# Tin wind-up toy robot

**Who and why**
- Adult collectors of retro toys, aged 14 and up. They buy it boxed, show it on a shelf and run it for visitors.
- Our brand supplies the character artwork and has the robot made under contract. It has to read as a classic metal toy.

**What it does**
- A tin robot that is wound by hand and walks forward on a hard, smooth table. No batteries.
- It stands by itself when run down and stays upright while walking.

**Targets**
- Volume: 100,000 a year.
- Height 58 to 72 mm; at most 45 mm wide and 28 mm deep over everything.
- Mass at most 20 g.
- One full wind: at least 100 mm of walking and at least 6 seconds.
- Full wind in 6 turns or fewer, at no more than 10 N mm at the fingers.
- Winds clockwise, as people expect.
- Winding past full does no harm.
- The winder takes 30 N of push or pull along its axis.
- Nothing comes off that can be lost.
- Life: 1,000 full winds.

**Look**
- Full-colour graphics with fine print, front and back.
- No screw heads or fixing holes in the artwork.

**Environment**
- Heated rooms, and weeks of sea freight in the box.

**Fits with**
- Fingers and a table top. There is no other interface.

**The maker**
- A contract toy factory with moulding, die casting, metal decorating, a press shop, a toolroom, spray painting, soft-toy sewing, electronics assembly and packing. Its suppliers cover wire goods, springs, turned parts, fasteners, motors, magnets and printed card.

---

## What one wind must deliver

I aim for 65 mm of height and 15 g, which is 0.15 N of weight. Five turns of winding leave one in hand. The load cases are a lift of the whole body at every step, a spring wound past full, and 30 N along the winder.

A cam with 1.1 mm throw needs at most 0.15 × 1.1 = 0.17 N mm to lift the body. The spring is therefore sized by running time, and most of its energy has to be shed evenly.

## Choices that shape the robot

| Question | Taken | Rejected, and why |
|---|---|---|
| Body | Two pressed shells, front and back | Separate head, arms and legs: more tools and joints, and nothing there needs to move |
| Seam | Laps folded over a flange about 1 mm wide | Tabs through slots: with about 1 mm of metal each side of a slot, the flange doubles, and tab ends break the artwork |
| Winder | Fixed side knob | Loose key: gets lost |
| Walking | Four fixed studs and two short pads near the middle | Two soles under the legs, 11.6 mm apart: their 2.2 mm height difference tilts the body 11° each way |
| Pace | Escape wheel and rocking pawl | Air vane with two 3 × 5 mm blades: sheds 15 mW only at about 9 m/s, over 500 turns/s, so it needs more gearing |
| Direction | Idler in the train | Direct mesh: clockwise winding would walk it backward |

## Keeping a tall body upright

The body rests on four studs at 7.8 mm to each side and 8.5 mm fore and aft. Each hidden foot reaches 0.6 mm below them. I allow half of that for joint play, so a step lifts the body about 0.3 mm. When it leans sideways off a pad, the far studs catch it after about 2° (0.3 mm over 8 to 9 mm). The knob draws the centre of mass to the left, so the pads lie to both sides of a line 0.45 mm left of centre.

Each leg hangs on an eccentric, and a slot at its top slides on the winding shaft, 8.3 mm above the cam shaft. That makes the foot swing as well as lift, without another link. The eccentrics stand half a turn apart. With 0.3 mm of lift, a pad carries the body for about 80° of cam rotation and moves it about 3 mm.

## Spring, train and brake

The mainspring is 301 strip, 0.1 × 3 mm and 408 mm long, in a 12.4 mm chamber on a 5.4 mm arbor. Packed at the wall it makes about 11.5 coils, and tight on the arbor about 18. That gives 6.5 turns, of which the walk uses five. Fully wound it gives 5.8 N mm at 6 × 5.8 / (3 × 0.1²) = 1160 MPa. Half wound I expect 3.7 N mm.

The train runs 38:18:10, 28:8 and 24:8. That is 3.8 times up to the cams and 39.9 times up to the escape wheel. Half wound, the cams get 3.7 / 3.8 = 0.97 N mm before friction, six times what lifting needs.

Five turns release about 5 × 2π × 3.7 = 116 mJ, while 38 lifts use 38 × 0.15 × 0.3 = 1.7 mJ. The pawl sheds much of the rest. I expect 0.67 turn/s at the drive gear, so 7.5 seconds and five steps a second.

Module 0.3 fits the train below the knob. At 0.4 the escape wheel's axis would lie 16.3 mm below the winding axis, only 3.2 mm above the floor.

## Fingers on the knob

In winding, a 12-tooth ratchet lifts two clicks inside the drive gear while the escape wheel locks the train. Wound past full, the spring's outer end slips from one of four notches to another. I set this for 7 to 8 N mm, so the fingers should not overload the inner hook.

A 30 N push runs from the arbor's nose onto a boss in the spring case. The contact ring is 2.0 to 2.5 mm across, so 30 / 1.77 mm² = 17 MPa on ABS. A pull runs through the drive gear's hub onto a floor thickened to 1.6 mm. Tongues from both cases reach within about 0.2 mm of the tin arms and stop the motor tipping. By levers about the cradle, a tongue takes 19 to 22 N, or about 3 MPa at its tip.

## Closing it without a screw

The boot bead traps a plastic cradle. Two hooks reach 0.5 mm over the motor's shoulders, though the outer 0.4 mm of that lies over a rounded corner. The closed shells stand at most about 0.3 mm behind the hooks, so these cannot spring clear.

## Pieces and how they are made

At 100,000 a year, press tools and moulds suit the shells and the plastic pieces.

| Pieces | Material | Process | What it asks of the shape |
|---|---|---|---|
| Front and back shell | Tinplate, 0.22 mm, a soft drawing steel like DC01 | Printed flat, blanked, drawn, trimmed | Walls open toward the seam; 0.5° draft |
| Cradle, two cases, partition, two legs | ABS | Injection moulded | 0.6° draft on the cases' walls; 3° at latches and hooks, where mould halves shut on each other |
| Knob, clutch hub, idler, cam shaft, intermediate gear, escape wheel, pawl, two eccentrics | Acetal | Injection moulded | Gates clear of running faces |
| Drive gear | PA6 | Injection moulded | Windows beside the web, so the mould can form the clicks |
| Mainspring | Stainless spring steel 301 | Cut, hooked, coiled, stress relieved | Bends of 0.45 mm radius |
| Winding shaft | Bolt steel 23MnB4 | Cold headed, knurled, hardened, nickel plated | Stem thinner than the bearings |

The drive gear is nylon because its neighbours are acetal, and unlike plastics run better together. Sheet and grease are bought in, and suppliers make the mainspring and winding shaft to drawing. There are no catalogue parts and no cables.

## Order of assembly and service

1. Press the hub on the shaft, grease the spring and hook it on. Wind it into a sleeve and push it into the spring case.
2. Add the escape wheel, pawl and intermediate gear, then the partition. Add the drive gear, idler and cam shaft, and snap on the gear case.
3. Hang the legs, press on the eccentrics, then the knob.
4. Snap the motor into the cradle and lay both in the back shell. Add the front shell and close its seven laps.
5. Wind it and watch it walk.

The laps fold once. A faulty robot is replaced, not repaired.

## Check against the brief

| Target | Verdict |
|---|---|
| 100,000 a year | Not shown yet: the processes suit it, but mould cavities, press output and assembly time must be worked out with the factory |
| Height 58 to 72 mm | Met: 65.2 mm |
| Width 45, depth 28 mm | Met: 40.6 and 25.2 mm |
| 20 g | To be tested; estimate 15 g |
| 100 mm, 6 s | To be tested; 38 steps of about 3 mm, 7.5 s |
| 6 turns | To be tested; 5 by estimate, but friction decides where the spring stops |
| 10 N mm at the fingers | To be tested; slip set for 7 to 8 |
| Clockwise winding, forward walk | Met, through the idler |
| Overwinding harmless | To be tested at the notches |
| 30 N on the knob | To be tested; about 17 MPa of contact pressure on the ABS by estimate, but the 1 mm floor under the boss also bends, the press fits relax and the arms are thin |
| Upright walking and standing | Standing met, on four studs or on a pad and the studs it leans to; walking to be tested |
| Nothing to lose | To be tested with the 30 N pull; no piece is loose, but the knob is only pressed on |
| 1,000 winds | To be tested |
| Full-colour print, no fixings in the artwork | No fixings: met, the folds show only along the edge. Print: to be tested, as it must survive the drawing |
| Heated rooms, sea freight | To be tested; cut tinplate edges are bare |

Weak spots still open:
- Forced anticlockwise, the knob drives the train directly. Nothing slips to protect the teeth. Their strength against a forced turn must be worked out before release, and a slipping coupling added if they fall short.
- The brake's pace depends on friction and on the pawl's inertia, so running time will vary. If trial runs drop below 6 seconds, the pawl needs a heavier tail.

One more is certain, and here the robot misses a need, edges that are safe to hold: the boot rim and the flange between laps keep cut edges where fingers hold the robot, and 0.22 mm sheet can cut even with burrs controlled in the press tool. Before release these edges must be folded in or covered, then tried for sharpness together with the laps' own edges and corners. How to do it has still to be worked out, in five places. At the boot bead the flange stands out only 0.4 mm, and a lap reaches over it by 0.55 mm. At the ankles, finger tips and neck the flange has inside corners of 1 to 2 mm radius, where a folded lap would tear. Inside the boot rim a fold has 0.6 mm of height before it meets the cradle. The model doesn't have this change yet: its boot rim and flange edges are still bare.

design.py (build123d, millimetres) builds the pieces and their assembly, and ends with product, the parts list, where each made piece names the folder of its shop programs. Its other words: bodies: what moves as one, the first standing still; joins: how the copies of a body hold; joints: a tree, each at 0 in the pose drawn; after: joints that move first; holds_by: the pair that keeps a setting, or hand, or load; flexible: thin and springy; loops: pins that close a linkage; couples: gears, screws, belts and cables; followers: pushed along until they touch; springs: their two ends; order: each copy with the way it comes from, and how far; show: about six seconds of the product at work; set: formed after fitting; along: threaded on before the wire is fixed; pushed: stays until it is moved on; limbs: a latch, tab or flap that bends as part of its piece; yearly: how many are made in a year; spec: the ratings, loads, sizes and flows of such a product; drives: what moves each axis. Part 1 of 2:

FILE: design.py
import functools
import math
from bisect import bisect
from itertools import accumulate

from build123d import *


# ---- Tin body: two pressed shells that meet in the plane y = 0
HEIGHT, DEPTH = 65, 25
TIN = 0.22  # tinplate
RIM = 0.9  # boot rim above the floor
# Sections of a shell, boots to crown: height at the middle, half width, depth from the seam, fullness (2 is an ellipse),
# rise toward the seam, rise toward the flanks as a V and as a U, and how far the arm stands out
TRUNK = [
    (0.2, 8.7, 10.4, 6.0, 0, 0, 0, 0),
    (1.0, 9.9, 11.6, 6.0, 0, 0, 0, 0),
    (2.0, 10.6, 12.3, 6.2, 0, 0, 0, 0),
    (3.4, 10.9, 12.6, 6.4, 0, 0, 0, 0),  # boot bead
    (5.0, 10.6, 12.2, 6.6, 0, 0, 0, 0),
    (6.1, 10.0, 11.5, 7.6, 0, 0, 0, 0),
    (7.4, 9.9, 11.3, 8.5, 0, 0, 0, 0),  # ankles
    (13.0, 9.9, 11.3, 8.5, 0, 0, 0.5, 0),
    (15.0, 10.2, 11.3, 8.5, 0, 0, 1.5, 0),  # finger tips
    (15.8, 10.6, 11.3, 8.0, 0, 0, 2.4, 1.5),
    (16.6, 11.1, 11.3, 7.5, 0, 0, 4.0, 2.2),  # crotch
    (18.4, 11.6, 11.9, 6.5, 0, 0, 4.2, 2.3),  # belly
    (22.5, 12.1, 11.9, 6.5, 0, 0, 2.5, 2.6),
    (28.0, 12.3, 11.7, 6.8, 0, 0, 0, 2.5),  # belt
    (43.5, 12.5, 11.7, 6.8, 0.5, 0, 0, 2.4),  # chest
]
FACE = [
    (45.8, 12.4, 11.5, 6.2, 0.6, 0, 0.3, 2.2),
    (47.2, 11.9, 11.1, 5.2, 0.8, 0, 0.7, 1.5),  # shoulders
    (47.9, 10.8, 10.7, 3.9, 1.0, 0, 1.0, 0.5),
    (48.4, 9.4, 10.6, 3.0, 1.4, 0, 1.3, 0),  # neck
    (49.3, 8.8, 10.9, 2.8, 1.7, 0.5, 1.1, 0),  # collar
    (51.6, 8.3, 11.0, 2.8, 1.0, 1.6, 0.5, 0),
    (53.8, 7.6, 10.8, 2.7, 0.3, 3.0, 0, 0),
    (54.8, 7.0, 9.8, 2.6, 0.2, 3.2, 0, 0),  # chin
    (57.4, 6.4, 8.9, 2.5, 0, 2.1, 0, 0),
    (60.8, 5.2, 7.1, 2.4, 0, 0.6, 0, 0),  # brow
    (62.8, 3.3, 5.2, 2.1, 0, 0.1, 0, 0),
]
NAPE = [
    (45.2, 12.4, 11.4, 6.2, 1.5, 0, 0, 2.2),
    (46.6, 11.9, 10.9, 4.8, 2.1, 0, 0, 1.5),
    (47.5, 10.8, 10.5, 3.4, 2.4, 0, 0, 0.5),
    (48.2, 9.4, 10.1, 2.5, 2.9, 0, 0, 0),
    (49.4, 8.8, 9.9, 2.2, 3.2, 0, 0, 0),
    (54.5, 7.6, 9.2, 2.2, 2.6, 0, 0, 0),
    (55.7, 7.0, 8.6, 2.2, 2.5, 0, 0, 0),
    (60.5, 5.2, 6.8, 2.2, 0.9, 0, 0, 0),
    (62.8, 3.3, 4.6, 2.1, 0.1, 0, 0, 0),
]
CROWN = [(63.5, 2.1, 3.2, 2.0, 0, 0, 0, 0), (63.8, 1.3, 1.2, 2.0, 0, 0, 0, 0), (63.87, 1.0, 0.5, 2.0, 0, 0, 0, 0), (63.9, 0.9, 0.1, 2.0, 0, 0, 0, 0)]
WALL_DRAFT = 0.5
ARM_FLAT, ARM_DEPTH = 3.8, 8.2  # the arm's side, and where it has run into the flank
NOSE_Z, NOSE_HIGH, NOSE_HALF, NOSE_UP, NOSE_DOWN, NOSE_BLUNT = 57.4, 2.0, 4.0, 4.2, 3.2, 0.25
FURROW_TOP, FURROW_DEEP, FURROW_HALF = 17.0, 0.2, 1.8  # between the legs
VEE_BLUNT = 0.15
PANEL_W, PANEL_H, PANEL_R, PANEL_Z, PANEL_HIGH, PANEL_SLOPE = 10.0, 10.3, 0.9, 36.3, 0.25, 30
CHEST = TRUNK[-1][2]
SECTION_POINTS = 40  # to a side
# Edge of the seam flange, rim to crown: x, z, corner radius
SEAM = [(10.0, RIM, 0), (11.3, 1.8, 1.5), (11.3, 5.0, 2), (10.8, 6.2, 1.5), (10.8, 16.0, 1), (13.6, 18.1, 4), (15.9, 24.6, 10),
        (16.0, 48.6, 5), (10.4, 51.1, 2), (8.2, 58.6, 10), (6.0, 62.7, 5), (1.6, 64.8, 4), (0, 64.8, 0)]
ROOT_R, ROOT_HIGH = 0.35, 0.65  # where a wall turns out into its flange
LAP_HOLD, LAP_PLAY, LAP_R = 0.55, 0.15, 0.1  # how far a lap reaches over the back flange; room round that flange's edge; inside radius of the fold
LAP_HIGH, LAP_SPLAY = 1.0, 15  # as the laps stand open
LAPS = [(9, 6.8, 12, 14.5), (12.1, 21.8, 17, 52), (4.5, 52.6, 11, 62.3), (0, 63, 0.9, 66)]  # leg, arm, head, crown: x, z to x, z
NOTCH_D = 2.2  # for the winding shaft

# ---- Knob and winding shaft. These and the motor's pieces are drawn with z along the shafts and y up
WIND_Z = 19.5
SHAFT_D, SHAFT_FROM, SHAFT_LEAD = 1.5, -7.0, 0.2
STEM_D = 1.3  # under the knob, so that its knurl passes the bearings
GRIP_TIGHT = 0.02  # of hub and knob: 1.5 % of lasting strain in the acetal, under the hook's pocket too; the knurls carry the torque
KNOB_X, KNOB_L, KNOB_D, KNOB_R = 16.2, 8.0, 5.5, 0.5
NECK_D, NECK_L, NECK_RISE = 4.6, 2.0, 0.6
KNOB_BORE_L, DIMPLE_D, DIMPLE_DEEP = 5.0, 2.8, 0.3
FLUTES, FLUTE_D, FLUTE_DEEP = 24, 0.6, 0.1
SHAFT_TO = KNOB_X + KNOB_BORE_L
SHAFT_PROFILE = [(SHAFT_D / 2 - SHAFT_LEAD, SHAFT_FROM), (SHAFT_D / 2, SHAFT_FROM + SHAFT_LEAD), (SHAFT_D / 2, KNOB_X), (STEM_D / 2, KNOB_X + SHAFT_LEAD),
                 (STEM_D / 2, SHAFT_TO - SHAFT_LEAD), (STEM_D / 2 - SHAFT_LEAD, SHAFT_TO)]

# ---- Spring motor: case
DRAFT, LEAD, PLAY = 0.6, 0.2, 0.1  # of mouldings; lead-in chamfers; on a running diameter and at each end of an arbor
SHUT_OFF = 3  # lean of the edges along which a mould's two halves shut on each other
VESTIGE = 0.5  # room for what is left of a gate
WALL, CASE_X = 1.0, 5.0  # its outer faces lie at plus and minus CASE_X
FLOOR_X = CASE_X - WALL
SPRING_W, SPRING_T = 3.0, 0.1
PART_LO = -FLOOR_X + SPRING_W + 2 * PLAY  # faces of the partition
PART_HI = PART_LO + WALL
CASE_TOP, CASE_SHOULDER, CASE_BOTTOM = 7.5, -5.0, -16.2  # from the winding shaft
CASE_NARROW, CASE_WIDE, CASE_R, SHOULDER_R = 7.5, 9.6, 1.6, 0.4  # half depths, corners
CHAMBER_R, WHEEL_ROOM_R, IDLER_ROOM_R, CAM_GEAR_ROOM_R, ROOM_R, FLOOR_R = 6.2, 6.45, 3.25, 4.9, 0.6, 0.3
THRUST_T = 0.6  # the gear case is this much thicker round the winding shaft, where it takes a pull on the knob
THRUST_D = 2.6  # a boss on the spring case's floor takes a push on the knob, and keeps the gate on the arbor's nose clear of the floor
PIN_D, PIN_L, PIN_TIGHT, PIN_PLAY, SOCKET_L, BOSS_D = 1.3, 3.4, 0.02, 0.02, 3.0, 3.0  # the pins only locate, the partition too; the latches hold
# The partition is located by a round hole beside the governor and clocked by a slot that points at it; the other two pins pass it freely
HOLE_PIN, SLOT_PIN, FREE_PINS, PIN_ROOM = (-7.9, -14.5), (5.8, 5.8), [(-5.8, 5.8), (7.9, -6.6)], 0.4  # room along the slot, and across the free holes
PINS = [HOLE_PIN, SLOT_PIN, *FREE_PINS]
LATCH_W, LATCH_WINDOW, LATCH_T, LATCH_BAR, LATCH_ROOT, LATCH_GAP = 5.3, 2.7, 1.3, 1.2, 2.0, 0.05
WINDOW_GROOVE = 0.2  # each window runs on down the case's wall
CATCH_W, CATCH_HIGH, CATCH_LAND = 2.2, 0.45, 0.4  # windows and catches are this wide at the rims, and narrow toward the bar
CATCH_X = CASE_X - LATCH_BAR - LATCH_GAP
BRACE_W, BRACE_T, BRACE_UP, BRACE_X = 6.0, 1.4, 6.1, 14.3  # a push or pull on the knob goes through these into the arms

# ---- Spring motor: train
MODULE, PRESSURE, BACKLASH, TOOTH_ROOT_R = 0.3, 20, 0.06, 0.08
# Tooth forms, in modules: shift, addendum, dedendum. One of each pair is shifted out and one in
# The long teeth keep every contact ratio over 1.2 with the arbors pushed apart by their whole play
SHIFTED_OUT, SHIFTED_IN = (0.45, 0.85, 1.6), (-0.45, 1.35, 1.25)
DRIVE_TEETH, IDLER_TEETH, CAM_PINION, CAM_TEETH, MID_PINION, MID_TEETH, ESCAPE_PINION = 38, 18, 10, 28, 8, 24, 8
CAM_DROP, TO_CAM, TO_MID, TO_ESCAPE, TO_PAWL = 8.3, -90, -32, 193, 168  # below the winding shaft; the way from each arbor to the next
AXLE_D, KEEPER_D, KEEPER_AT = 1.6, 1.4, 1.5  # the idler's axle on the partition, and the peg of the gear case that keeps it on
STEP_D, STEP_DEEP = 2.3, 0.4  # a step of the axle holds the idler's gated face clear of the partition; it enters that face, so the idler seats one way only
PAWL_REACH = 3.8
GEAR_T, LAYER_GAP, PIVOT_D, PIVOT_L, COLLAR_D, HUB_D, MID_BARREL_D = 1.0, 0.3, 1.0, 0.9, 1.6, 3.0, 3.3
CLUTCH_LO = PART_HI + PLAY
CLUTCH_T, WEB_T = 1.3, 0.8
WEB_LO = CLUTCH_LO + CLUTCH_T
DRIVE_HI = WEB_LO + WEB_T
IDLER_LO = CLUTCH_LO + VESTIGE
STEP_HI = IDLER_LO + STEP_DEEP - PLAY
CAM_GEAR_LO = DRIVE_HI + LAYER_GAP
MID_GEAR_LO = PART_LO - PLAY - GEAR_T
STAR_LO = MID_GEAR_LO - LAYER_GAP - GEAR_T
CAM_SHAFT_D, CAM_WAIST_D, CAM_END_D, CAM_FLAT, CAM_TIGHT = 2.0, 2.2, 1.6, 0.4, 0.04  # the flat lies CAM_FLAT from the axis
STAR_TEETH, STAR_TIP, STAR_ROOT, STAR_R = 6, 3.1, 1.4, 0.15  # saw teeth: the ramps throw the pallets out, the square backs stop on them in winding
PALLET_D, PALLET_AT, PALLET_SPAN = 0.8, 2.75, 1.5  # from the escape wheel's axis; teeth between the pallets
PAWL_ELBOW, PAWL_ARM, PAWL_TAIL, PAWL_TAIL_D, PAWL_TAIL_T = (2.8, 2.6), 0.9, 2.0, 3.6, 2.0

# ---- Spring motor: mainspring and clutch
# Seen from the knob it winds clockwise. From where the robot stops, TURNS bring the strip down on its arbor, and at 7 to 8 N mm its outer end slips a notch
TURNS, HALF_TORQUE, FULL_TORQUE, RUN_SPEED = 5, 0.0037, 0.0058, 240  # N m, half and fully wound; degrees a second, half wound
WOUND_STRAIN = 0.006  # of every working coil when fully wound: 1160 MPa, where the strip springs back from 1350
ARBOR_D, ARBOR_LEAD = 5.4, 0.3
ARBOR_LO = VESTIGE + PLAY - FLOOR_X
BEND_R, HOOK_BEND, HOOK_IN = 0.45, 160, 0.5  # least radius of the strip; the inner hook is bent back under a lip of the arbor
POCKET_W, RAMP_ANGLE = 0.35, 100  # turned the wrong way, the hook rides out over the pocket's ramp, and drops in again in winding
COIL_IN, COIL_OUT = (ARBOR_D + SPRING_T) / 2, CHAMBER_R - SPRING_T
COIL_SLACK = 0.25  # on the first coil's radius when free: the arbor slips in it until the hook is under the lip, and winding then draws it tight
COIL_PITCH, OPEN_HALVES, GRIP_HALVES = 0.22, 25, 2  # half coils that lie evenly apart; half coils that hug the arbor
COIL_RADII = [COIL_IN, COIL_IN, COIL_IN + 2 * SPRING_T, *(COIL_OUT - k * COIL_PITCH / 2 for k in range(OPEN_HALVES, -1, -1))]
HALF_COILS = [(180, (a + b) / 2) for a, b in zip(COIL_RADII, COIL_RADII[1:])]
TAIL_ANGLE, TAIL_FREE_R = 50, 20  # the tail is nearly straight when free, and presses its bump into a notch of the chamber
BUMP_RISE, BUMP_FALL, BUMP_END = 80, 60, 0.2
# The strip from its inner end: angle (anticlockwise is positive) and radius of each bend
COILS = [(HOOK_BEND, BEND_R), *HALF_COILS, (TAIL_ANGLE, COIL_OUT), (-BUMP_RISE, BEND_R), (BUMP_RISE + BUMP_FALL, BEND_R)]
SEATS, SEAT_ANGLE, SEAT_R, SEAT_FLANK, SEAT_RAMP, SEAT_EDGE_R = 4, 45, 0.55, 75, 35, 0.2  # the notches; their flanks are measured from the wall
RATCHET_TEETH, RATCHET_OUT, RATCHET_IN, RATCHET_RAKE, RATCHET_LEAD = 12, 2.05, 1.8, 10, 0.3  # on the hub
RIM_R, CLICK_ROOT_T, CLICK_TIP_T, CLICK_ROOT_R, CLICK_GAP = 4.6, 0.6, 0.45, 0.2, 0.02  # two straight clicks inside the drive gear's rim

# ---- Hidden legs
THROW, ECCENTRIC_D, ECCENTRIC_PLAY, FLANGE_D, FLANGE_T = 1.1, 4.6, 0.15, 6.0, 0.8
STUB_D, STUB_X = 2.8, 9.3  # it ends just short of the shell, which keeps the eccentric on its flat
LEG_X, LEG_T, LEG_RIM, SHIN_W, ANKLE = CASE_X + 2 * PLAY, 1.2, 1.2, 4.0, 3.0
ECCENTRIC_X = CASE_X + PLAY
ECCENTRIC_L = LEG_X + LEG_T + PLAY + FLANGE_T - ECCENTRIC_X
GUIDE_W, GUIDE_L = 1.7, 4.4
TREAD = 0.6  # how far a pad reaches below the studs; the play of the joints takes half, the rest lifts the body
FOOT_L, FOOT_T, PAD_W, PAD_HIGH, PAD_GAP = 6.0, 1.1, 1.8, 0.4, 1.0
BALANCE_X = 0.45  # the pads lie to both sides of the centre of mass, which the knob draws to the left

# ---- Cradle
BEAD_X, BEAD_Y, BEAD_R = 10.45, 12.15, 5.0  # half sizes and corner where the boot bead is widest, 0.1 clear of the tin
BEAD = [(1.5, 0.65), (2.3, 0.2), (3.3, 0), (4.6, 0.2), (5.4, 0.6)]  # height, and how far the bead has drawn in there
FRAME_WALL, FRAME_FLOOR, OPENING_X, OPENING_Y, OPENING_R = 1.6, 1.4, 7.0, 6.6, 0.6
STUD_X, STUD_Y, STUD_ROOT_D, STUD_TIP_D, STUD_R = 7.8, 8.5, 3.0, 1.4, 0.4  # the body stands on these between steps
SEAT_Z, SEAT_PLAY = WIND_Z + CASE_BOTTOM, 0.05
CHANNEL_X, CHANNEL_Y, CHANNEL_W, CHANNEL_T, CHANNEL_H = 7.4, 10.8, 3.7, 1.8, 6.0
SNAP_W, SNAP_T, BARB, BARB_H, BARB_LAND = 5.0, 1.1, 0.55, 1.8, 0.4  # a hook's width is that at its root
BARB_Z = WIND_Z + CASE_SHOULDER + SEAT_PLAY


def polar(r, angle):
    return Vector(r * math.cos(math.radians(angle)), r * math.sin(math.radians(angle)))


def meshed(angle, teeth, pinion, way):
    """The angle of a pinion that lies toward way from a wheel which stands at angle."""
    return way + 180 + 180 / pinion - (angle - way) * teeth / pinion


def bearing(way):
    return math.degrees(math.atan2(way.Y, way.X))


WIND_AT = Vector(0, 0)
CAM_AT = WIND_AT + polar(CAM_DROP, TO_CAM)
IDLER_REACH, IDLER_TO_CAM = MODULE * (DRIVE_TEETH + IDLER_TEETH) / 2, MODULE * (IDLER_TEETH + CAM_PINION) / 2
TO_IDLER = TO_CAM - math.degrees(math.acos((IDLER_REACH ** 2 + CAM_DROP ** 2 - IDLER_TO_CAM ** 2) / (2 * IDLER_REACH * CAM_DROP)))
IDLER_AT = WIND_AT + polar(IDLER_REACH, TO_IDLER)
MID_AT = CAM_AT + polar(MODULE * (CAM_TEETH + MID_PINION) / 2, TO_MID)
ESCAPE_AT = MID_AT + polar(MODULE * (MID_TEETH + ESCAPE_PINION) / 2, TO_ESCAPE)
PAWL_AT = ESCAPE_AT + polar(PAWL_REACH, TO_PAWL)
CAM_ANGLE = -90
IDLER_ANGLE = meshed(0, DRIVE_TEETH, IDLER_TEETH, TO_IDLER)
MID_ANGLE = meshed(CAM_ANGLE, CAM_TEETH, MID_PINION, TO_MID)
ESCAPE_ANGLE = meshed(MID_ANGLE, MID_TEETH, ESCAPE_PINION, TO_ESCAPE)
HOOK_AT = Vector(COIL_IN - BEND_R, 0)  # centre of the inner hook's bend
HOOK_WAY = polar(1, 90 - HOOK_BEND)
HOOK_TIP = HOOK_AT + polar(BEND_R, -HOOK_BEND) - HOOK_WAY * HOOK_IN
BUMP_AT = Vector(COIL_OUT + BEND_R, 0) + polar(2 * BEND_R, 180 - BUMP_RISE)  # centre of the bump's crest, with the tail ending on +x
HOOK_ANGLE = (SEAT_ANGLE - bearing(BUMP_AT) - TAIL_ANGLE - 180 * len(HALF_COILS)) % 360
LEG_DROP = WIND_Z + CAM_AT.Y - THROW + TREAD  # from a leg's eye to its pad
CENTRED_UP = (Align.CENTER, Align.CENTER, Align.MIN)


def ease(s):
    s = min(max(s, 0), 1)
    return s * s * (3 - 2 * s)


def even(rows):
    """Rows at small steps, on curves that pass through the given ones and never overshoot them."""
    ends = [(r[0], r[2], r[0] + sum(r[4:7]), r[1] + r[7]) for r in rows]
    steps = [max(math.dist(a[:2], b[:2]), math.dist(a[2:], b[2:])) for a, b in zip(ends, ends[1:])]
    rates = [[(v - u) / h for u, v in zip(a, b)] for a, b, h in zip(rows, rows[1:], steps)]
    slopes = [rates[0], *([3 * p * q * (g + h) / (q * (2 * h + g) + p * (h + 2 * g)) if p * q > 0 else 0 for p, q in zip(a, b)]
                          for a, b, g, h in zip(rates, rates[1:], steps, steps[1:])), rates[-1]]
    out = []
    for k, h in enumerate(steps):
        count = math.ceil(2.6 * math.sqrt(h))
        for t in (i / count for i in range(count)):
            out.append([(1 + 2 * t) * (1 - t) ** 2 * a + t * (1 - t) ** 2 * h * p + t * t * (3 - 2 * t) * b + t * t * (t - 1) * h * q
                        for a, b, p, q in zip(rows[k], rows[k + 1], slopes[k], slopes[k + 1])])
    return out + [rows[-1]]


def section(z, half, depth, full, tilt, vee, bow, arm, front, outward):
    """Points of one section, from seam to seam, with the arms, the nose, the furrow between the legs and the turn into the flange."""
    fine = []
    for a in (math.radians(k / 4) for k in range(361)):
        r = (math.sin(a) ** full + math.cos(a) ** full) ** (-1 / full)
        across, out = r * math.sin(a), r * math.cos(a)
        y = -depth * out
        x = across * (half + y * math.tan(math.radians(WALL_DRAFT)))
        x += arm * ease((ARM_DEPTH + y) / (ARM_DEPTH - ARM_FLAT))
        up = z + tilt * (1 - out) + bow * across ** 2 + vee * (math.hypot(across, VEE_BLUNT) - VEE_BLUNT) / (math.hypot(1, VEE_BLUNT) - VEE_BLUNT)
        from_tip = math.hypot(x / NOSE_HALF, (up - NOSE_Z) / (NOSE_UP if up > NOSE_Z else NOSE_DOWN), NOSE_BLUNT) - NOSE_BLUNT
        y -= front * NOSE_HIGH * max(1 - from_tip, 0) ** 2
        y += FURROW_DEEP * ease(1 - x / FURROW_HALF) * ease((FURROW_TOP - z) / 2)
        flare = max(y + ROOT_HIGH, 0) ** 2 / (2 * ROOT_R)
        fine.append((x + flare * outward.X * across, y, up + flare * outward.Z))
    run = [0, *accumulate(math.dist(a, b) * (1 + ease(1 - a[0] / NOSE_HALF) + 2 * ease(1 + a[1] / 2)) for a, b in zip(fine, fine[1:]))]
    spots = [(bisect(run, s := run[-1] * k / SECTION_POINTS) - 1, s) for k in range(SECTION_POINTS)]
    left = [*(Vector(fine[i]) + (Vector(fine[i + 1]) - fine[i]) * ((s - run[i]) / (run[i + 1] - run[i])) for i, s in spots), Vector(fine[-1])]
    return [Vector(-p.X, p.Y, p.Z) for p in left[:0:-1]] + left


def figure(front, wall):
    """One half of the figure as a solid, lofted through its sections; with a wall, the room inside it."""
    sizes = even(TRUNK + (FACE if front else NAPE) + CROWN)
    seam = [Vector(r[1] + r[7], 0, r[0] + sum(r[4:7])) for r in sizes]
    outward = [Vector(0, 1, 0).cross(seam[min(i + 2, len(seam) - 1)] - seam[max(i - 2, 0)]).normalized() for i in range(len(seam))]
    rows = [section(*row, front, way) for row, way in zip(sizes, outward)]
    wires = []
    for i, row in enumerate(rows):
        below, above = rows[max(i - 1, 0)], rows[min(i + 1, len(rows) - 1)]
        points = [p - (row[min(j + 1, len(row) - 1)] - row[max(j - 1, 0)]).cross(above[j] - below[j]).normalized() * wall for j, p in enumerate(row)]
        if row is below or row is above:
            cap = Plane(points[0], z_dir=(points[-1] - points[0]).cross(points[SECTION_POINTS] - points[0]))
            points = [p.project_to_plane(cap) for p in points]
        wires.append(Wire([Edge.make_spline(points, parameters=list(range(len(points)))), Edge.make_line(points[-1], points[0])]))
    return Solid.make_loft(wires)


@functools.cache
def pressing(front, wall=0):
    """The figure standing out of a flat plate: the outside of a shell, or with a wall its inside. The face looks toward -y."""
    with BuildPart() as form:
        add(figure(front, wall))
        with BuildSketch(Plane.XZ.offset(TIN - wall)):
            with Locations((0, HEIGHT / 2)):
                Rectangle(HEIGHT, 1.5 * HEIGHT)
        extrude(amount=-4)
        if front:
            inset = wall * math.tan(math.radians(PANEL_SLOPE / 2))
            with BuildSketch(Plane.XZ.offset(CHEST + PANEL_HIGH - wall)):
                with Locations((0, PANEL_Z)):
                    RectangleRounded(PANEL_W - 2 * (inset + PANEL_HIGH), PANEL_H - 2 * (inset + PANEL_HIGH), PANEL_R - PANEL_HIGH - inset)
            extrude(amount=-2 * PANEL_HIGH, taper=PANEL_SLOPE - 90)
    return form.part


@functools.cache
def seam_outline(grow=0):
    """The trimmed edge of the flange."""
    corners = SEAM[:-1] + [(-x, z, r) for x, z, r in SEAM[-2::-1]]
    with BuildSketch() as outline:
        Polygon(*[(x, z) for x, z, _ in corners], align=None)
        for x, z, r in corners[1:-1]:
            fillet(outline.vertices().sort_by_distance((x, z, 0))[0], r)
        if grow:
            offset(amount=grow)
    return outline.sketch


def lap_stretches():
    """The stretches of the seam that carry a lap."""
    with BuildSketch(mode=Mode.PRIVATE) as stretches:
        for x0, z0, x1, z1 in LAPS:
            for side in (1, -1):
                with Locations((side * (x0 + x1) / 2, (z0 + z1) / 2)):
                    Rectangle(x1 - x0, z1 - z0)
    return stretches.sketch


@functools.cache
def shell(front):
    """A drawn and trimmed shell with its flat flange."""
    with BuildPart() as part:
        add(pressing(front))
        add(pressing(front, TIN), mode=Mode.SUBTRACT)
        with BuildSketch(Plane.XZ):
            add(seam_outline())
        extrude(amount=20, both=True, mode=Mode.INTERSECT)
        with BuildSketch(Plane.YZ):
            with Locations((0, WIND_Z)):
                Circle(NOTCH_D / 2)
        extrude(amount=20 if front else -20, mode=Mode.SUBTRACT)
    return part.part


def tray(wall, closed):
    """What the turned-up edge of the front flange encloses: to its outside, or with a wall to its inside. Open, it is splayed to lead the back shell in."""
    splay, high = (0, 2 * TIN - wall) if closed else (LAP_SPLAY, LAP_HIGH)
    with BuildPart(mode=Mode.PRIVATE) as part:
        with BuildSketch(Plane.XZ.offset(TIN - wall)):
            add(seam_outline(LAP_PLAY + (TIN - wall) * math.tan(math.radians(45 - splay / 2))))
        extrude(amount=wall - TIN - high, taper=-splay)
        levels = part.edges().group_by(Axis.Y)
        fillet(levels[0] + levels[-1] if closed else levels[0], LAP_R + TIN - wall)
    return part.part


def laps(closed):
    """They stand up from the front flange to take the back shell, and are then closed over that one's flange."""
    with BuildPart(mode=Mode.PRIVATE) as part:
        add(tray(0, closed))
        add(tray(TIN, closed), mode=Mode.SUBTRACT)
        for grow, way in ((0, 1), (-LAP_HOLD, -1)):
            with BuildSketch(Plane.XZ):
                add(seam_outline(grow))
            extrude(amount=way * LAP_HIGH, mode=Mode.SUBTRACT)
        with BuildSketch(Plane.XZ):
            add(lap_stretches())
        extrude(amount=2 * LAP_HIGH, both=True, mode=Mode.INTERSECT)
    return part.part


def make_front_shell(closed=True):
    """Face, chest and the front of the limbs, with seven laps."""
    with BuildPart() as part:
        add(shell(True))
        add(laps(closed))
    return part.part


def make_back_shell():
    return shell(False)


def level(z):
    return Plane.XY.offset(z)


def turned(profile):
    """A body of revolution about z through the (radius, z) corners of its outside."""
    with BuildPart(mode=Mode.PRIVATE) as part:
        with BuildSketch(Plane.XZ):
            Polygon((0, profile[0][1]), *profile, (0, profile[-1][1]), align=None)
        revolve(axis=Axis.Z)
    return part.part


def bore(d, mouth, end):
    """The tool for a hole from z = mouth to z = end, with a lead-in at its mouth."""
    return turned([(d / 2 + LEAD, mouth), (d / 2, mouth + math.copysign(LEAD, end - mouth)), (d / 2, end)])


def arbor(low, high):
    """A collar between two walls, with a pivot at each end."""
    r, tip = PIVOT_D / 2, LEAD / 2
    return turned([(r - tip, low - PIVOT_L - PLAY), (r, low - PIVOT_L - PLAY + tip), (r, low), (COLLAR_D / 2, low),
                   (COLLAR_D / 2, high), (r, high), (r, high + PIVOT_L + PLAY - tip), (r - tip, high + PIVOT_L + PLAY)])


def gear(teeth, form):
    """Involute teeth, the first on +x."""
    (shift, addendum, dedendum), alpha = form, math.radians(PRESSURE)
    pitch = MODULE * teeth / 2
    base, root, tip = pitch * math.cos(alpha), pitch + MODULE * (shift - dedendum), pitch + MODULE * (shift + addendum)
    involute = lambda a: math.tan(a) - a
    thick = MODULE * (math.pi / 2 + 2 * shift * math.tan(alpha)) - BACKLASH / 2
    half = lambda r: math.degrees(thick / (2 * pitch) + involute(alpha) - involute(math.acos(min(base / r, 1))))
    start = base if base > root + TOOTH_ROOT_R else root
    radii = [start + (tip - start) * f for f in (0, 0.2, 0.6, 1)]
    with BuildSketch(mode=Mode.PRIVATE) as wheel:
        with BuildLine():
            for angle in (360 * k / teeth for k in range(teeth)):
                for side in (-1, 1):
                    Spline([polar(r, angle + side * half(r)) for r in radii])
                    if start > root:
                        Line(polar(root, angle + side * half(start)), polar(start, angle + side * half(start)))
                Line(polar(tip, angle - half(tip)), polar(tip, angle + half(tip)))
                Line(polar(root, angle + half(start)), polar(root, angle + 360 / teeth - half(start)))
        make_face()
        fillet(wheel.vertices().group_by(lambda v: round(math.hypot(v.X, v.Y), 3))[0], TOOTH_ROOT_R)
    return wheel.sketch


def make_knob():
    neck, grip = NECK_D / 2, KNOB_D / 2
    lean = math.tan(math.radians(DRAFT))
    with BuildPart() as part:
        with BuildSketch(Plane.XZ) as profile:
            Polygon((0, 0), (neck, 0), (neck, NECK_L), (grip, NECK_L + NECK_RISE), (grip - lean * (KNOB_L - NECK_L - NECK_RISE), KNOB_L), (DIMPLE_D / 2, KNOB_L),
                    (DIMPLE_D / 2 - DIMPLE_DEEP / 2, KNOB_L - DIMPLE_DEEP), (0, KNOB_L - DIMPLE_DEEP), align=None)
            fillet([profile.vertices().group_by(Axis.Y)[end].sort_by(Axis.X)[-1] for end in (0, -1)], KNOB_R)
        revolve(axis=Axis.Z)
        with BuildSketch(level(NECK_L)):
            with PolarLocations(grip + FLUTE_D / 2 - FLUTE_DEEP, FLUTES):
                Circle(FLUTE_D / 2)
        extrude(amount=KNOB_L, taper=-DRAFT, mode=Mode.SUBTRACT)
        add(bore(STEM_D - GRIP_TIGHT, 0, KNOB_BORE_L), mode=Mode.SUBTRACT)
    return part.part


def make_winding_shaft():
    """Steel wire, knurled under the clutch hub and on the thinner stem under the knob. It also guides the tops of both legs."""
    with BuildPart() as part:
        add(turned(SHAFT_PROFILE))
    return part.part


def case_outline():
    side = [(CASE_WIDE, CASE_BOTTOM), (CASE_WIDE, CASE_SHOULDER), (CASE_NARROW, CASE_SHOULDER), (CASE_NARROW, CASE_TOP)]
    with BuildSketch(mode=Mode.PRIVATE) as outline:
        Polygon(*side, *[(-x, y) for x, y in side[::-1]], align=None)
        bottom, shoulders, top = outline.vertices().group_by(Axis.Y)
        fillet(bottom + top, CASE_R)
        fillet(outline.vertices().filter_by_position(Axis.Y, CASE_SHOULDER - PLAY, CASE_SHOULDER + PLAY), SHOULDER_R)
    return outline.sketch


def train_room():
    """The inside of the case's wide lower part, clear of the bosses of its pins."""
    with BuildSketch(mode=Mode.PRIVATE) as room:
        with Locations((0, (CASE_SHOULDER + CASE_BOTTOM) / 2)):
            Rectangle(2 * (CASE_WIDE - WALL), CASE_SHOULDER - CASE_BOTTOM - 2 * WALL)
        fillet(room.vertices().filter_by(lambda v: min(math.dist((v.X, v.Y), pin) for pin in PINS) > BOSS_D), ROOM_R)
        with Locations(*PINS):
            Circle(BOSS_D / 2, mode=Mode.SUBTRACT)
    return room.sketch


def brace(side):
    """A tongue from the case's outer face to the inside of the arm."""
    with BuildPart(mode=Mode.PRIVATE) as part:
        with BuildSketch(level(side * CASE_X)):
            with Locations((0, BRACE_UP)):
                RectangleRounded(BRACE_W, BRACE_T, FLOOR_R)
        extrude(amount=side * (BRACE_X - CASE_X), taper=DRAFT)
    return part.part


def chamber():
    """The spring's room. Each notch has a steep flank, which holds the spring's bump until the last coil is pulled off the wall."""
    apex = Vector(BUMP_AT.length, 0) + polar(SEAT_R / math.cos(math.radians(SEAT_FLANK + SEAT_RAMP) / 2), (SEAT_RAMP - SEAT_FLANK) / 2)
    with BuildSketch(mode=Mode.PRIVATE) as notch:
        Polygon(apex, apex + polar(CHAMBER_R / 2, 90 + SEAT_RAMP), apex + polar(CHAMBER_R / 2, 270 - SEAT_FLANK), align=None)
        fillet(notch.vertices().sort_by(Axis.X)[-1], SEAT_R)
    with BuildSketch(mode=Mode.PRIVATE) as room:
        Circle(CHAMBER_R)
        with PolarLocations(0, SEATS, SEAT_ANGLE):
            add(notch.sketch)
        fillet(room.vertices().filter_by(lambda v: math.hypot(v.X, v.Y) < CHAMBER_R + PLAY / 2 and min(abs(v.X), abs(v.Y)) > PLAY), SEAT_EDGE_R)
    return room.sketch


def latch_windows():
    """The tool for the window of each latch. It narrows from the case's rim to the bar, and runs on as a shallow groove between the latch's roots."""
    with BuildPart(mode=Mode.PRIVATE) as part:
        with BuildSketch(level(PART_LO)) as rim:
            with GridLocations(2 * (CASE_NARROW + LATCH_GAP + LATCH_T / 2), 0, 2, 1):
                Rectangle(LATCH_T + 2 * (LATCH_GAP + WINDOW_GROOVE), LATCH_WINDOW)
        extrude(amount=CATCH_X + LATCH_GAP - PART_LO, taper=SHUT_OFF)
        extrude(rim.sketch, amount=-CASE_X - PART_LO, taper=-DRAFT)
    return part.part


def make_spring_case():
    """The spring's notched chamber with a lead-in at its mouth and a thrust boss on its floor, the room of the governor, four pins and two latches."""
    with BuildPart() as part:
        with BuildSketch(level(PART_LO)):
            add(case_outline())
        extrude(amount=-CASE_X - PART_LO, taper=DRAFT)
        with BuildSketch(level(PART_LO)):
            add(train_room())
            Circle(CHAMBER_R + WALL, mode=Mode.SUBTRACT)
            with Locations(CAM_AT):
                Circle(CAM_WAIST_D / 2 + 1.5 * PLAY)
            add(chamber())
        extrude(amount=-FLOOR_X - PART_LO, taper=DRAFT, mode=Mode.SUBTRACT)
        add(turned([(CHAMBER_R + LEAD, PART_LO), (CHAMBER_R - LEAD, PART_LO - 4 * LEAD)]), mode=Mode.SUBTRACT)
        add(brace(-1))
        add(turned([(THRUST_D / 2, -FLOOR_X), (THRUST_D / 2 - PLAY / 2, VESTIGE - FLOOR_X)]))
        add(bore(SHAFT_D + PLAY, VESTIGE - FLOOR_X, -CASE_X), mode=Mode.SUBTRACT)
        for at, d in ((CAM_AT, CAM_SHAFT_D), (MID_AT, PIVOT_D), (ESCAPE_AT, PIVOT_D), (PAWL_AT, PIVOT_D)):
            with Locations(at):
                add(bore(d + PLAY, -FLOOR_X, -CASE_X), mode=Mode.SUBTRACT)
        with Locations(*PINS):
            add(turned([(PIN_D / 2, PART_LO), (PIN_D / 2, PART_LO + PIN_L - LEAD), (PIN_D / 2 - LEAD, PART_LO + PIN_L)]))
        latch = CASE_NARROW + LATCH_GAP + LATCH_T / 2
        with BuildSketch(level(PART_LO)):
            with GridLocations(2 * (latch - LATCH_T / 4), 0, 2, 1):
                Rectangle(1.5 * LATCH_T, LATCH_W)
        extrude(amount=-LATCH_ROOT)
        with BuildPart() as loops:
            with BuildSketch(level(PART_LO)):
                with GridLocations(2 * latch, 0, 2, 1):
                    Rectangle(LATCH_T, LATCH_W)
            extrude(amount=CASE_X - PART_LO, taper=DRAFT)
            chamfer(loops.edges().group_by(Axis.Z)[-1].filter_by(Axis.Y).sort_by(Axis.X)[1:3], 2 * LEAD)
        add(latch_windows(), mode=Mode.SUBTRACT)
    return part.part


def make_partition():
    """It passes over the hub's ratchet, bears the governor's upper pivots and carries the idler's stepped axle."""
    with BuildPart() as part:
        with BuildSketch(level(PART_LO)):
            add(case_outline())
            for at, d in ((WIND_AT, ARBOR_D), (CAM_AT, CAM_WAIST_D), (MID_AT, MID_BARREL_D)):
                with Locations(at):
                    Circle(d / 2 + LEAD, mode=Mode.SUBTRACT)
        extrude(amount=WALL)
        with Locations(HOLE_PIN):
            add(bore(PIN_D + PIN_PLAY, PART_LO, PART_HI), mode=Mode.SUBTRACT)
        with Locations(*FREE_PINS):
            add(bore(PIN_D + PIN_ROOM, PART_LO, PART_HI), mode=Mode.SUBTRACT)
        with BuildSketch(level(PART_LO)):
            with Locations(SLOT_PIN):
                SlotCenterToCenter(PIN_ROOM, PIN_D + PIN_PLAY, rotation=bearing(Vector(SLOT_PIN) - Vector(HOLE_PIN)))
        extrude(amount=WALL, mode=Mode.SUBTRACT)
        chamfer(part.edges(Select.LAST).group_by(Axis.Z)[0], LEAD)
        with Locations(ESCAPE_AT, PAWL_AT):
            add(bore(PIVOT_D + PLAY, PART_LO, PART_HI), mode=Mode.SUBTRACT)
        with Locations(IDLER_AT):
            add(turned([(STEP_D / 2, PART_HI), (STEP_D / 2, STEP_HI), (AXLE_D / 2, STEP_HI), (AXLE_D / 2, DRIVE_HI - LEAD), (AXLE_D / 2 - LEAD, DRIVE_HI)]))
    return part.part


def make_gear_case():
    """The room of the drive gear, the idler and the cam gear, sockets for the pins, and a catch for each latch."""
    with BuildPart() as part:
        with BuildSketch(level(PART_HI)):
            add(case_outline())
        extrude(amount=CASE_X - PART_HI, taper=DRAFT)
        with BuildSketch(level(PART_HI)):
            add(train_room())
            Circle(WHEEL_ROOM_R)
            with Locations(IDLER_AT):
                Circle(IDLER_ROOM_R)
            with Locations(CAM_AT):
                Circle(CAM_GEAR_ROOM_R)
        extrude(amount=FLOOR_X - PART_HI, taper=DRAFT, mode=Mode.SUBTRACT)
        fillet(part.edges().filter_by_position(Axis.Z, FLOOR_X - PLAY, FLOOR_X + PLAY), FLOOR_R)
        with BuildSketch(level(FLOOR_X)):
            Circle(WHEEL_ROOM_R + LEAD)
            with Locations(CAM_AT):
                Circle(CAM_GEAR_ROOM_R, mode=Mode.SUBTRACT)
        extrude(amount=-THRUST_T)
        with Locations(IDLER_AT + (IDLER_AT - CAM_AT).normalized() * KEEPER_AT):
            add(turned([(KEEPER_D / 2, FLOOR_X), (KEEPER_D / 2 - PLAY, DRIVE_HI + PLAY)]))
        add(brace(1))
        for at, d, mouth in ((WIND_AT, SHAFT_D, FLOOR_X - THRUST_T), (CAM_AT, CAM_SHAFT_D, FLOOR_X), (MID_AT, PIVOT_D, FLOOR_X)):
            with Locations(at):
                add(bore(d + PLAY, mouth, CASE_X), mode=Mode.SUBTRACT)
        with Locations(*PINS):
            add(bore(PIN_D - PIN_TIGHT, PART_HI, PART_HI + SOCKET_L), mode=Mode.SUBTRACT)
        with BuildPart():
            with BuildSketch(Plane.XZ):
                Polygon((CASE_NARROW - PLAY, PART_HI), (CASE_NARROW, PART_HI), (CASE_NARROW + CATCH_HIGH, CATCH_X - CATCH_LAND),
                        (CASE_NARROW + CATCH_HIGH, CATCH_X), (CASE_NARROW - PLAY, CATCH_X), align=None)
                mirror(about=Plane.YZ)
            extrude(amount=CATCH_W, both=True)
            with BuildSketch(level(PART_HI)):
                Rectangle(2 * CASE_WIDE, CATCH_W)
            extrude(amount=CATCH_X - PART_HI, taper=SHUT_OFF, mode=Mode.INTERSECT)
    return part.part


def make_mainspring():
    """Hard strip in half-circle coils: a hook that is bent back, one coil that hugs the arbor and covers it, the working coils, a tail and its bump."""
    with BuildPart() as part:
        with BuildSketch():
            with BuildLine():
                strip = Line(HOOK_TIP, HOOK_TIP + HOOK_WAY * HOOK_IN)
                for angle, radius in COILS:
                    strip = JernArc(strip @ 1, strip % 1, radius, angle)
                Line(strip @ 1, strip @ 1 + (strip % 1) * BUMP_END)
            trace(line_width=SPRING_T)
        extrude(amount=SPRING_W / 2, both=True, dir=(0, 0, 1))
    return part.part


def hook_pocket():
    """A round lip that the spring's hook lies round, an undercut face for its end, a round floor, and a ramp back up to the arbor's face."""
    lip = BEND_R - SPRING_T / 2
    with BuildSketch(mode=Mode.PRIVATE) as pocket:
        with BuildLine():
            edge = JernArc((ARBOR_D / 2, 0), (0, -1), lip, -HOOK_BEND)
            edge = Line(edge @ 1, edge @ 1 - HOOK_WAY * HOOK_IN)
            edge = JernArc(edge @ 1, edge % 1, POCKET_W / 2, 150)
            edge = TangentArc(edge @ 1, polar(ARBOR_D / 2 + PLAY, -RAMP_ANGLE), tangent=edge % 1)
            Polyline(edge @ 1, polar(ARBOR_D, -RAMP_ANGLE / 2), (ARBOR_D, 0), (ARBOR_D / 2, 0))
        make_face()
    return pocket.sketch


def make_clutch_hub():
    """The spring's arbor with a chamfered nose, and a ratchet with a cone that lifts the clicks as the drive gear goes on. The shaft's knurl lies in the full wall, clear of the pocket."""
    r, low, high = ARBOR_D / 2, ARBOR_LO, WEB_LO - PLAY
    root = Vector(0, RATCHET_IN)
    tooth = [root + polar(RATCHET_OUT - RATCHET_IN, 90 + RATCHET_RAKE), root]
    with BuildPart() as part:
        with BuildSketch(level(PART_HI)):
            Polygon(*[corner.rotate(Axis.Z, 360 * k / RATCHET_TEETH) for k in range(RATCHET_TEETH) for corner in tooth], align=None)
        extrude(amount=high - PART_HI, dir=(0, 0, 1))
        add(turned([(r, PART_HI), (RATCHET_OUT + PLAY, high - RATCHET_LEAD - PLAY), (RATCHET_IN - PLAY, high)]), mode=Mode.INTERSECT)
        with BuildSketch(level(PART_HI)):
            Circle(r)
        extrude(amount=low - PART_HI, taper=DRAFT)
        chamfer(part.edges().group_by(Axis.Z)[0], ARBOR_LEAD)
        with BuildSketch(level(low)):
            add(hook_pocket(), rotation=HOOK_ANGLE)
        extrude(amount=PART_LO - PLAY - low, dir=(0, 0, 1), mode=Mode.SUBTRACT)
        add(bore(SHAFT_D - GRIP_TIGHT, high, low), mode=Mode.SUBTRACT)
    return part.part


def make_drive_gear():
    """Nylon, between an acetal hub and an acetal idler, and loose on the winding shaft. The hub's ratchet pushes its two clicks end on in the run, and lifts them in winding."""
    tip = Vector(-CLICK_GAP, RATCHET_IN + CLICK_GAP)
    with BuildPart() as part:
        with BuildSketch(level(CLUTCH_LO)):
            add(gear(DRIVE_TEETH, SHIFTED_OUT))
            Circle(RIM_R, mode=Mode.SUBTRACT)
        extrude(amount=DRIVE_HI - CLUTCH_LO)
        with BuildSketch(level(CLUTCH_LO)) as clicks:
            Circle(RIM_R + LEAD)
            Circle(RIM_R, mode=Mode.SUBTRACT)
            with PolarLocations(0, 2):
                Polygon(tip, tip + polar(CLICK_TIP_T, 90 + RATCHET_RAKE), (-RIM_R, tip.Y + CLICK_ROOT_T), (-RIM_R, tip.Y), align=None)
            fillet(clicks.vertices().filter_by(lambda v: abs(math.hypot(v.X, v.Y) - RIM_R) < PLAY and abs(v.Y) > PLAY), CLICK_ROOT_R)
        extrude(amount=CLUTCH_T, dir=(0, 0, 1))
        with BuildSketch(level(WEB_LO)):
            Rectangle(2 * (RIM_R + PLAY), HUB_D)
        extrude(amount=WEB_T)
        with BuildSketch(level(DRIVE_HI)):
            Circle(HUB_D / 2)
        extrude(amount=FLOOR_X - THRUST_T - PLAY - DRIVE_HI)
        add(bore(SHAFT_D + PLAY, WEB_LO, FLOOR_X), mode=Mode.SUBTRACT)
    return part.part


def make_idler():
    """Between drive gear and cam shaft, so that a knob that winds clockwise walks the robot forward."""
    with BuildPart() as part:
        with BuildSketch(level(IDLER_LO)):
            add(gear(IDLER_TEETH, SHIFTED_IN))
            Circle((AXLE_D + PLAY) / 2, mode=Mode.SUBTRACT)
        extrude(amount=DRIVE_HI - IDLER_LO)
        add(bore(STEP_D + PLAY, IDLER_LO, IDLER_LO + STEP_DEEP), mode=Mode.SUBTRACT)
    return part.part


def make_cam_shaft():
    """Pinion, gear and shaft in one. The flats of its ends face opposite ways."""
    journal, end, tip = CAM_SHAFT_D / 2, CAM_END_D / 2, ECCENTRIC_X + ECCENTRIC_L
    with BuildPart() as part:
        add(turned([(end - LEAD, -tip), (end, LEAD - tip), (end, -ECCENTRIC_X), (journal, -ECCENTRIC_X), (journal, PLAY - FLOOR_X), (CAM_WAIST_D / 2, CLUTCH_LO),
                    (CAM_WAIST_D / 2, CAM_GEAR_LO), (HUB_D / 2, CAM_GEAR_LO), (HUB_D / 2, FLOOR_X - PLAY), (journal, FLOOR_X - PLAY), (journal, ECCENTRIC_X),
                    (end, ECCENTRIC_X), (end, tip - LEAD), (end - LEAD, tip)]))
        with BuildSketch(level(CLUTCH_LO)):
            add(gear(CAM_PINION, SHIFTED_OUT), rotation=meshed(IDLER_ANGLE, IDLER_TEETH, CAM_PINION, bearing(CAM_AT - IDLER_AT)) - CAM_ANGLE)
        extrude(amount=CAM_GEAR_LO - CLUTCH_LO)
        with BuildSketch(level(CAM_GEAR_LO)):
            add(gear(CAM_TEETH, SHIFTED_IN))
        extrude(amount=GEAR_T)
        for side in (1, -1):
            with BuildSketch(level(side * ECCENTRIC_X)):
                with Locations((0, side * (CAM_FLAT + end))):
                    Rectangle(CAM_END_D, CAM_END_D)
            extrude(amount=side * ECCENTRIC_L, mode=Mode.SUBTRACT)
    return part.part


def make_intermediate_gear():
    """Its barrel reaches through the partition and ends in the pinion that the cam gear drives."""
    with BuildPart() as part:
        add(arbor(PLAY - FLOOR_X, FLOOR_X - PLAY))
        with BuildSketch(level(MID_GEAR_LO)):
            add(gear(MID_TEETH, SHIFTED_IN))
        extrude(amount=GEAR_T)
        with BuildSketch(level(MID_GEAR_LO + GEAR_T)):
            Circle(MID_BARREL_D / 2)
        extrude(amount=DRIVE_HI - MID_GEAR_LO - GEAR_T)
        with BuildSketch(level(DRIVE_HI)):
            add(gear(MID_PINION, SHIFTED_OUT))
        extrude(amount=FLOOR_X - PLAY - DRIVE_HI)
    return part.part


def make_escape_wheel():
    with BuildPart() as part:
        add(arbor(PLAY - FLOOR_X, PART_LO - PLAY))
        with BuildSketch(level(STAR_LO)) as star:
            Polygon(*[polar(r, TO_PAWL - ESCAPE_ANGLE + 360 * k / STAR_TEETH) for k in range(STAR_TEETH) for r in (STAR_ROOT, STAR_TIP)], align=None)
            fillet(star.vertices(), STAR_R)
        extrude(amount=GEAR_T)
        with BuildSketch(level(STAR_LO + GEAR_T)):
            add(gear(ESCAPE_PINION, SHIFTED_OUT))
        extrude(amount=GEAR_T + LAYER_GAP)
    return part.part


def make_pawl():
    """A fork with two round pallets and a weighted tail. The escape wheel lies toward -x."""
    pallet = polar(PALLET_AT, 180 * PALLET_SPAN / STAR_TEETH) - Vector(PAWL_REACH, 0)
    elbow = Vector(PAWL_ELBOW) - Vector(PAWL_REACH, 0)
    with BuildPart() as part:
        add(arbor(PLAY - FLOOR_X, PART_LO - PLAY))
        with BuildSketch(level(STAR_LO)):
            SlotCenterPoint((pallet + elbow) / 2, elbow, PALLET_D)
            SlotCenterPoint((elbow + Vector(PAWL_TAIL / 2, 0)) / 2, elbow, PAWL_ARM)
            mirror(about=Plane.XZ)
        extrude(amount=GEAR_T, dir=(0, 0, 1))
        with BuildSketch(level(STAR_LO)):
            with Locations((PAWL_TAIL, 0)):
                Circle(PAWL_TAIL_D / 2)
        extrude(amount=PAWL_TAIL_T)
    return part.part


def make_eccentric():
    """The origin lies on the cam shaft's axis. The flange keeps the leg on."""
    r, neck = ECCENTRIC_D / 2, ECCENTRIC_L - FLANGE_T
    with BuildPart() as part:
        with Locations((0, -THROW)):
            add(turned([(r - PLAY, 0), (r, PLAY), (r, neck), (FLANGE_D / 2, neck), (FLANGE_D / 2, ECCENTRIC_L)]))
        add(turned([(STUB_D / 2, ECCENTRIC_L), (STUB_D / 2 - LEAD, STUB_X - ECCENTRIC_X)]))
        with BuildSketch():
            Circle((CAM_END_D - CAM_TIGHT) / 2)
            with Locations((0, CAM_FLAT + CAM_END_D / 2)):
                Rectangle(CAM_END_D, CAM_END_D, mode=Mode.SUBTRACT)
        extrude(amount=ECCENTRIC_L + 2 * LEAD, mode=Mode.SUBTRACT)
    return part.part


def foot_reach(side):
    """From a shank's inner face to the tip of its foot."""
    return LEG_X - side * BALANCE_X - PAD_GAP / 2

def leg(side):
    """A shank with its eye at the origin and a guide slot above. The foot reaches in under the motor and treads with the pad at its tip."""
    sole, top = PAD_HIGH - LEG_DROP, -CAM_AT.Y + GUIDE_L / 2 + LEG_RIM
    half = [(FOOT_L / 2, sole), (FOOT_L / 2, sole + ANKLE), (SHIN_W / 2, sole + 2 * ANKLE), (SHIN_W / 2, top - SHIN_W / 2)]
    with BuildPart() as part:
        with BuildSketch() as shank:
            Polygon(*half, *[(-x, y) for x, y in half[::-1]], align=None)
            with Locations((0, top - SHIN_W / 2)):
                Circle(SHIN_W / 2)
            Circle(ECCENTRIC_D / 2 + LEG_RIM)
            fillet(shank.vertices().filter_by_position(Axis.Y, -ECCENTRIC_D, ECCENTRIC_D).filter_by(lambda v: abs(v.Y) > PLAY), LEG_RIM)
            with Locations((0, -CAM_AT.Y)):
                SlotOverall(GUIDE_L, GUIDE_W, rotation=90, mode=Mode.SUBTRACT)
        extrude(amount=side * LEG_T)
        add(bore(ECCENTRIC_D + ECCENTRIC_PLAY, side * LEG_T, 0), mode=Mode.SUBTRACT)
        with BuildSketch():
            with Locations((0, sole + FOOT_T / 2)):
                Rectangle(FOOT_L, FOOT_T)
        extrude(amount=-side * foot_reach(side))
        with BuildSketch(level(-side * foot_reach(side))):
            with Locations((0, sole - PAD_HIGH / 2)):
                Rectangle(FOOT_L, PAD_HIGH)
        extrude(amount=side * PAD_W)
    return part.part


def make_left_leg():
    return leg(1)


def make_right_leg():
    return leg(-1)


def make_cradle():
    """A base frame that the boot bead shuts in, with four studs, an opening for the feet, four corner guides for the motor and two hooks over its shoulders."""
    lean, foot = math.tan(math.radians(DRAFT)), SEAT_Z - FRAME_FLOOR
    with BuildPart() as part:
        for z, inset in BEAD:
            with BuildSketch(level(z)):
                RectangleRounded(2 * (BEAD_X - inset), 2 * (BEAD_Y - inset), BEAD_R - inset)
        loft(ruled=True)
        with BuildSketch():
            with GridLocations(0, 2 * BEAD_Y, 1, 2):
                Rectangle(2 * FURROW_HALF, 2 * (BEAD[0][1] + FURROW_DEEP))
        extrude(amount=BEAD[-1][0], mode=Mode.SUBTRACT)
        for z, way in ((foot, -1), (SEAT_Z, 1)):
            with BuildSketch(level(z)):
                RectangleRounded(2 * (BEAD_X - FRAME_WALL), 2 * (CHANNEL_Y - 2 * LEAD), BEAD_R - FRAME_WALL)
            extrude(amount=way * SEAT_Z, mode=Mode.SUBTRACT)
        stud = turned([(STUD_TIP_D / 2, 0), (STUD_ROOT_D / 2, foot)])
        with GridLocations(2 * STUD_X, 2 * STUD_Y, 2, 2):
            add(stud)
        fillet(part.edges().group_by(Axis.Z)[0], STUD_R)
        with BuildSketch():
            RectangleRounded(2 * OPENING_X, 2 * OPENING_Y, OPENING_R)
        extrude(amount=SEAT_Z, mode=Mode.SUBTRACT)
        with BuildSketch(level(SEAT_Z)):
            with GridLocations(2 * CHANNEL_X - CHANNEL_W, 2 * CHANNEL_Y - CHANNEL_T, 2, 2):
                Rectangle(CHANNEL_W, CHANNEL_T)
            Rectangle(2 * (CASE_X + SEAT_PLAY), 2 * (CASE_WIDE + SEAT_PLAY), mode=Mode.SUBTRACT)
        extrude(amount=CHANNEL_H, taper=DRAFT)
        inside, back, top = CASE_WIDE + SEAT_PLAY, CASE_WIDE + SEAT_PLAY + SNAP_T, BARB_Z + BARB_H
        slope = lean * (BARB_Z - SEAT_Z)
        with BuildSketch(level(foot)):
            Rectangle(SNAP_W, 2 * (inside + slope))
        extrude(amount=FRAME_FLOOR, mode=Mode.SUBTRACT)
        with BuildPart():
            with BuildSketch(Plane.YZ):
                Polygon((inside + slope, SEAT_Z), (back + slope, SEAT_Z), (back - lean * BARB_H, top), (inside + LEAD, top), (inside - BARB, BARB_Z + BARB_LAND),
                        (inside - BARB, BARB_Z), (inside, BARB_Z), align=None)
                mirror(about=Plane.YZ)
            extrude(amount=SNAP_W, both=True)
            with BuildSketch(level(SEAT_Z)):
                Rectangle(SNAP_W, 4 * back)
            extrude(amount=top, taper=SHUT_OFF, mode=Mode.INTERSECT)
    return part.part


def on_axis(at, x=0, angle=0):
    """The place of a piece whose z lies along a shaft of the motor."""
    return Location(Plane.YZ.shift_origin((0, at.X, WIND_Z + at.Y))) * Location((0, 0, x), (0, 0, angle))


def point(at, x=0):
    return [x, at.X, WIND_Z + at.Y]


LEFT_EYE, RIGHT_EYE = CAM_AT + polar(THROW, CAM_ANGLE - 90), CAM_AT + polar(THROW, CAM_ANGLE + 90)
LEG_LEAN = math.degrees(math.atan2(LEFT_EYE.X, -LEFT_EYE.Y))
SPRING_X = (PART_LO - FLOOR_X) / 2

if __name__ == "__main__":
    eccentric = make_eccentric()
    assembly = Compound(children=[
        Location((0, 0, 0)) * make_front_shell(),  # Front shell-1
        Location((0, 0, 0), (0, 0, 180)) * make_back_shell(),  # Back shell-1
        Location((0, 0, 0)) * make_cradle(),  # Cradle-1
        on_axis(WIND_AT) * make_spring_case(),  # Spring case-1
        on_axis(WIND_AT) * make_partition(),  # Partition-1
        on_axis(WIND_AT) * make_gear_case(),  # Gear case-1
        on_axis(WIND_AT, SPRING_X, HOOK_ANGLE) * make_mainspring(),  # Mainspring-1
        on_axis(WIND_AT) * make_winding_shaft(),  # Winding shaft-1
        on_axis(WIND_AT, KNOB_X) * make_knob(),  # Knob-1
        on_axis(WIND_AT) * make_clutch_hub(),  # Clutch hub-1
        on_axis(WIND_AT) * make_drive_gear(),  # Drive gear-1
        on_axis(IDLER_AT, 0, IDLER_ANGLE) * make_idler(),  # Idler-1
        on_axis(CAM_AT, 0, CAM_ANGLE) * make_cam_shaft(),  # Cam shaft-1
        on_axis(MID_AT, 0, MID_ANGLE) * make_intermediate_gear(),  # Intermediate gear-1
        on_axis(ESCAPE_AT, 0, ESCAPE_ANGLE) * make_escape_wheel(),  # Escape wheel-1
        on_axis(PAWL_AT, 0, TO_PAWL) * make_pawl(),  # Pawl-1
        on_axis(CAM_AT, ECCENTRIC_X, CAM_ANGLE) * eccentric,  # Eccentric-1
        on_axis(CAM_AT, -ECCENTRIC_X, CAM_ANGLE) * Rotation(180, 0, 0) * eccentric,  # Eccentric-2
        on_axis(LEFT_EYE, LEG_X, LEG_LEAN) * make_left_leg(),  # Left leg-1
        on_axis(RIGHT_EYE, -LEG_X, -LEG_LEAN) * make_right_leg(),  # Right leg-1
    ])

ALONG, BACKWARD = [1, 0, 0], [-1, 0, 0]
CLICK_ROOT = Vector(-math.sqrt(RIM_R ** 2 - (RATCHET_IN + CLICK_ROOT_T + PLAY) ** 2), RATCHET_IN + CLICK_ROOT_T / 2)
product = {
    "name": "Tin wind-up robot",
    "yearly": 100000,
    "pieces": {
        # The shells are tinplate: drawing steel that is tinned, printed and varnished in the flat
        "Front shell": {"folder": "front_shell", "material": "steel DC01", "finish": "#b9bbbd paint", "set": True},
        "Back shell": {"folder": "back_shell", "material": "steel DC01", "finish": "#b9bbbd paint"},
        "Cradle": {"folder": "cradle", "material": "ABS", "finish": "black plastic"},
        "Spring case": {"folder": "spring_case", "material": "ABS", "finish": "#d9d4c4 plastic"},
        "Partition": {"folder": "partition", "material": "ABS", "finish": "#d9d4c4 plastic"},
        "Gear case": {"folder": "gear_case", "material": "ABS", "finish": "#d9d4c4 plastic"},
        "Mainspring": {"folder": "mainspring", "material": "stainless spring steel 301", "finish": "stainless steel", "flexible": True},
        "Winding shaft": {"folder": "winding_shaft", "material": "bolt steel 23MnB4", "finish": "nickel"},
        "Knob": {"folder": "knob", "material": "acetal (POM)", "finish": "white plastic"},
        "Clutch hub": {"folder": "clutch_hub", "material": "acetal (POM)", "finish": "white plastic"},
        "Drive gear": {"folder": "drive_gear", "material": "PA6", "finish": "white plastic"},
        "Idler": {"folder": "idler", "material": "acetal (POM)", "finish": "white plastic"},
        "Cam shaft": {"folder": "cam_shaft", "material": "acetal (POM)", "finish": "white plastic"},
        "Intermediate gear": {"folder": "intermediate_gear", "material": "acetal (POM)", "finish": "white plastic"},
        "Escape wheel": {"folder": "escape_wheel", "material": "acetal (POM)", "finish": "white plastic"},
        "Pawl": {"folder": "pawl", "material": "acetal (POM)", "finish": "white plastic"},
        "Eccentric": {"folder": "eccentric", "material": "acetal (POM)", "finish": "white plastic"},
        "Left leg": {"folder": "left_leg", "material": "ABS", "finish": "black plastic"},
        "Right leg": {"folder": "right_leg", "material": "ABS", "finish": "black plastic"},
    },
    "bodies": {
        "body": ["Back shell-1", "Front shell-1", "Cradle-1", "Spring case-1", "Partition-1", "Gear case-1"],
        "drive gear": ["Drive gear-1"],
        "winding shaft": ["Winding shaft-1", "Clutch hub-1", "Knob-1"],
        "idler": ["Idler-1"],
        "cam shaft": ["Cam shaft-1", "Eccentric-1", "Eccentric-2"],
        "intermediate gear": ["Intermediate gear-1"],
        "escape wheel": ["Escape wheel-1"],
        "pawl": ["Pawl-1"],
        "left leg": ["Left leg-1"],
        "right leg": ["Right leg-1"],
    },
    "joins": [
        ["Front shell-1", "Back shell-1", "crimp"],  # the laps are folded over the back flange
        ["Gear case-1", "Spring case-1", "snap"],
        ["Gear case-1", "Cradle-1", "snap"],
        ["Spring case-1", "Cradle-1", "snap"],
        ["Partition-1", "Cradle-1", "snap"],  # each hook spans the shoulders of all three layers of the case
        ["Clutch hub-1", "Winding shaft-1", "press"],  # on a knurl, as is the knob
        ["Knob-1", "Winding shaft-1", "press"],
        ["Eccentric-1", "Cam shaft-1", "press"],
        ["Eccentric-2", "Cam shaft-1", "press"],
    ],
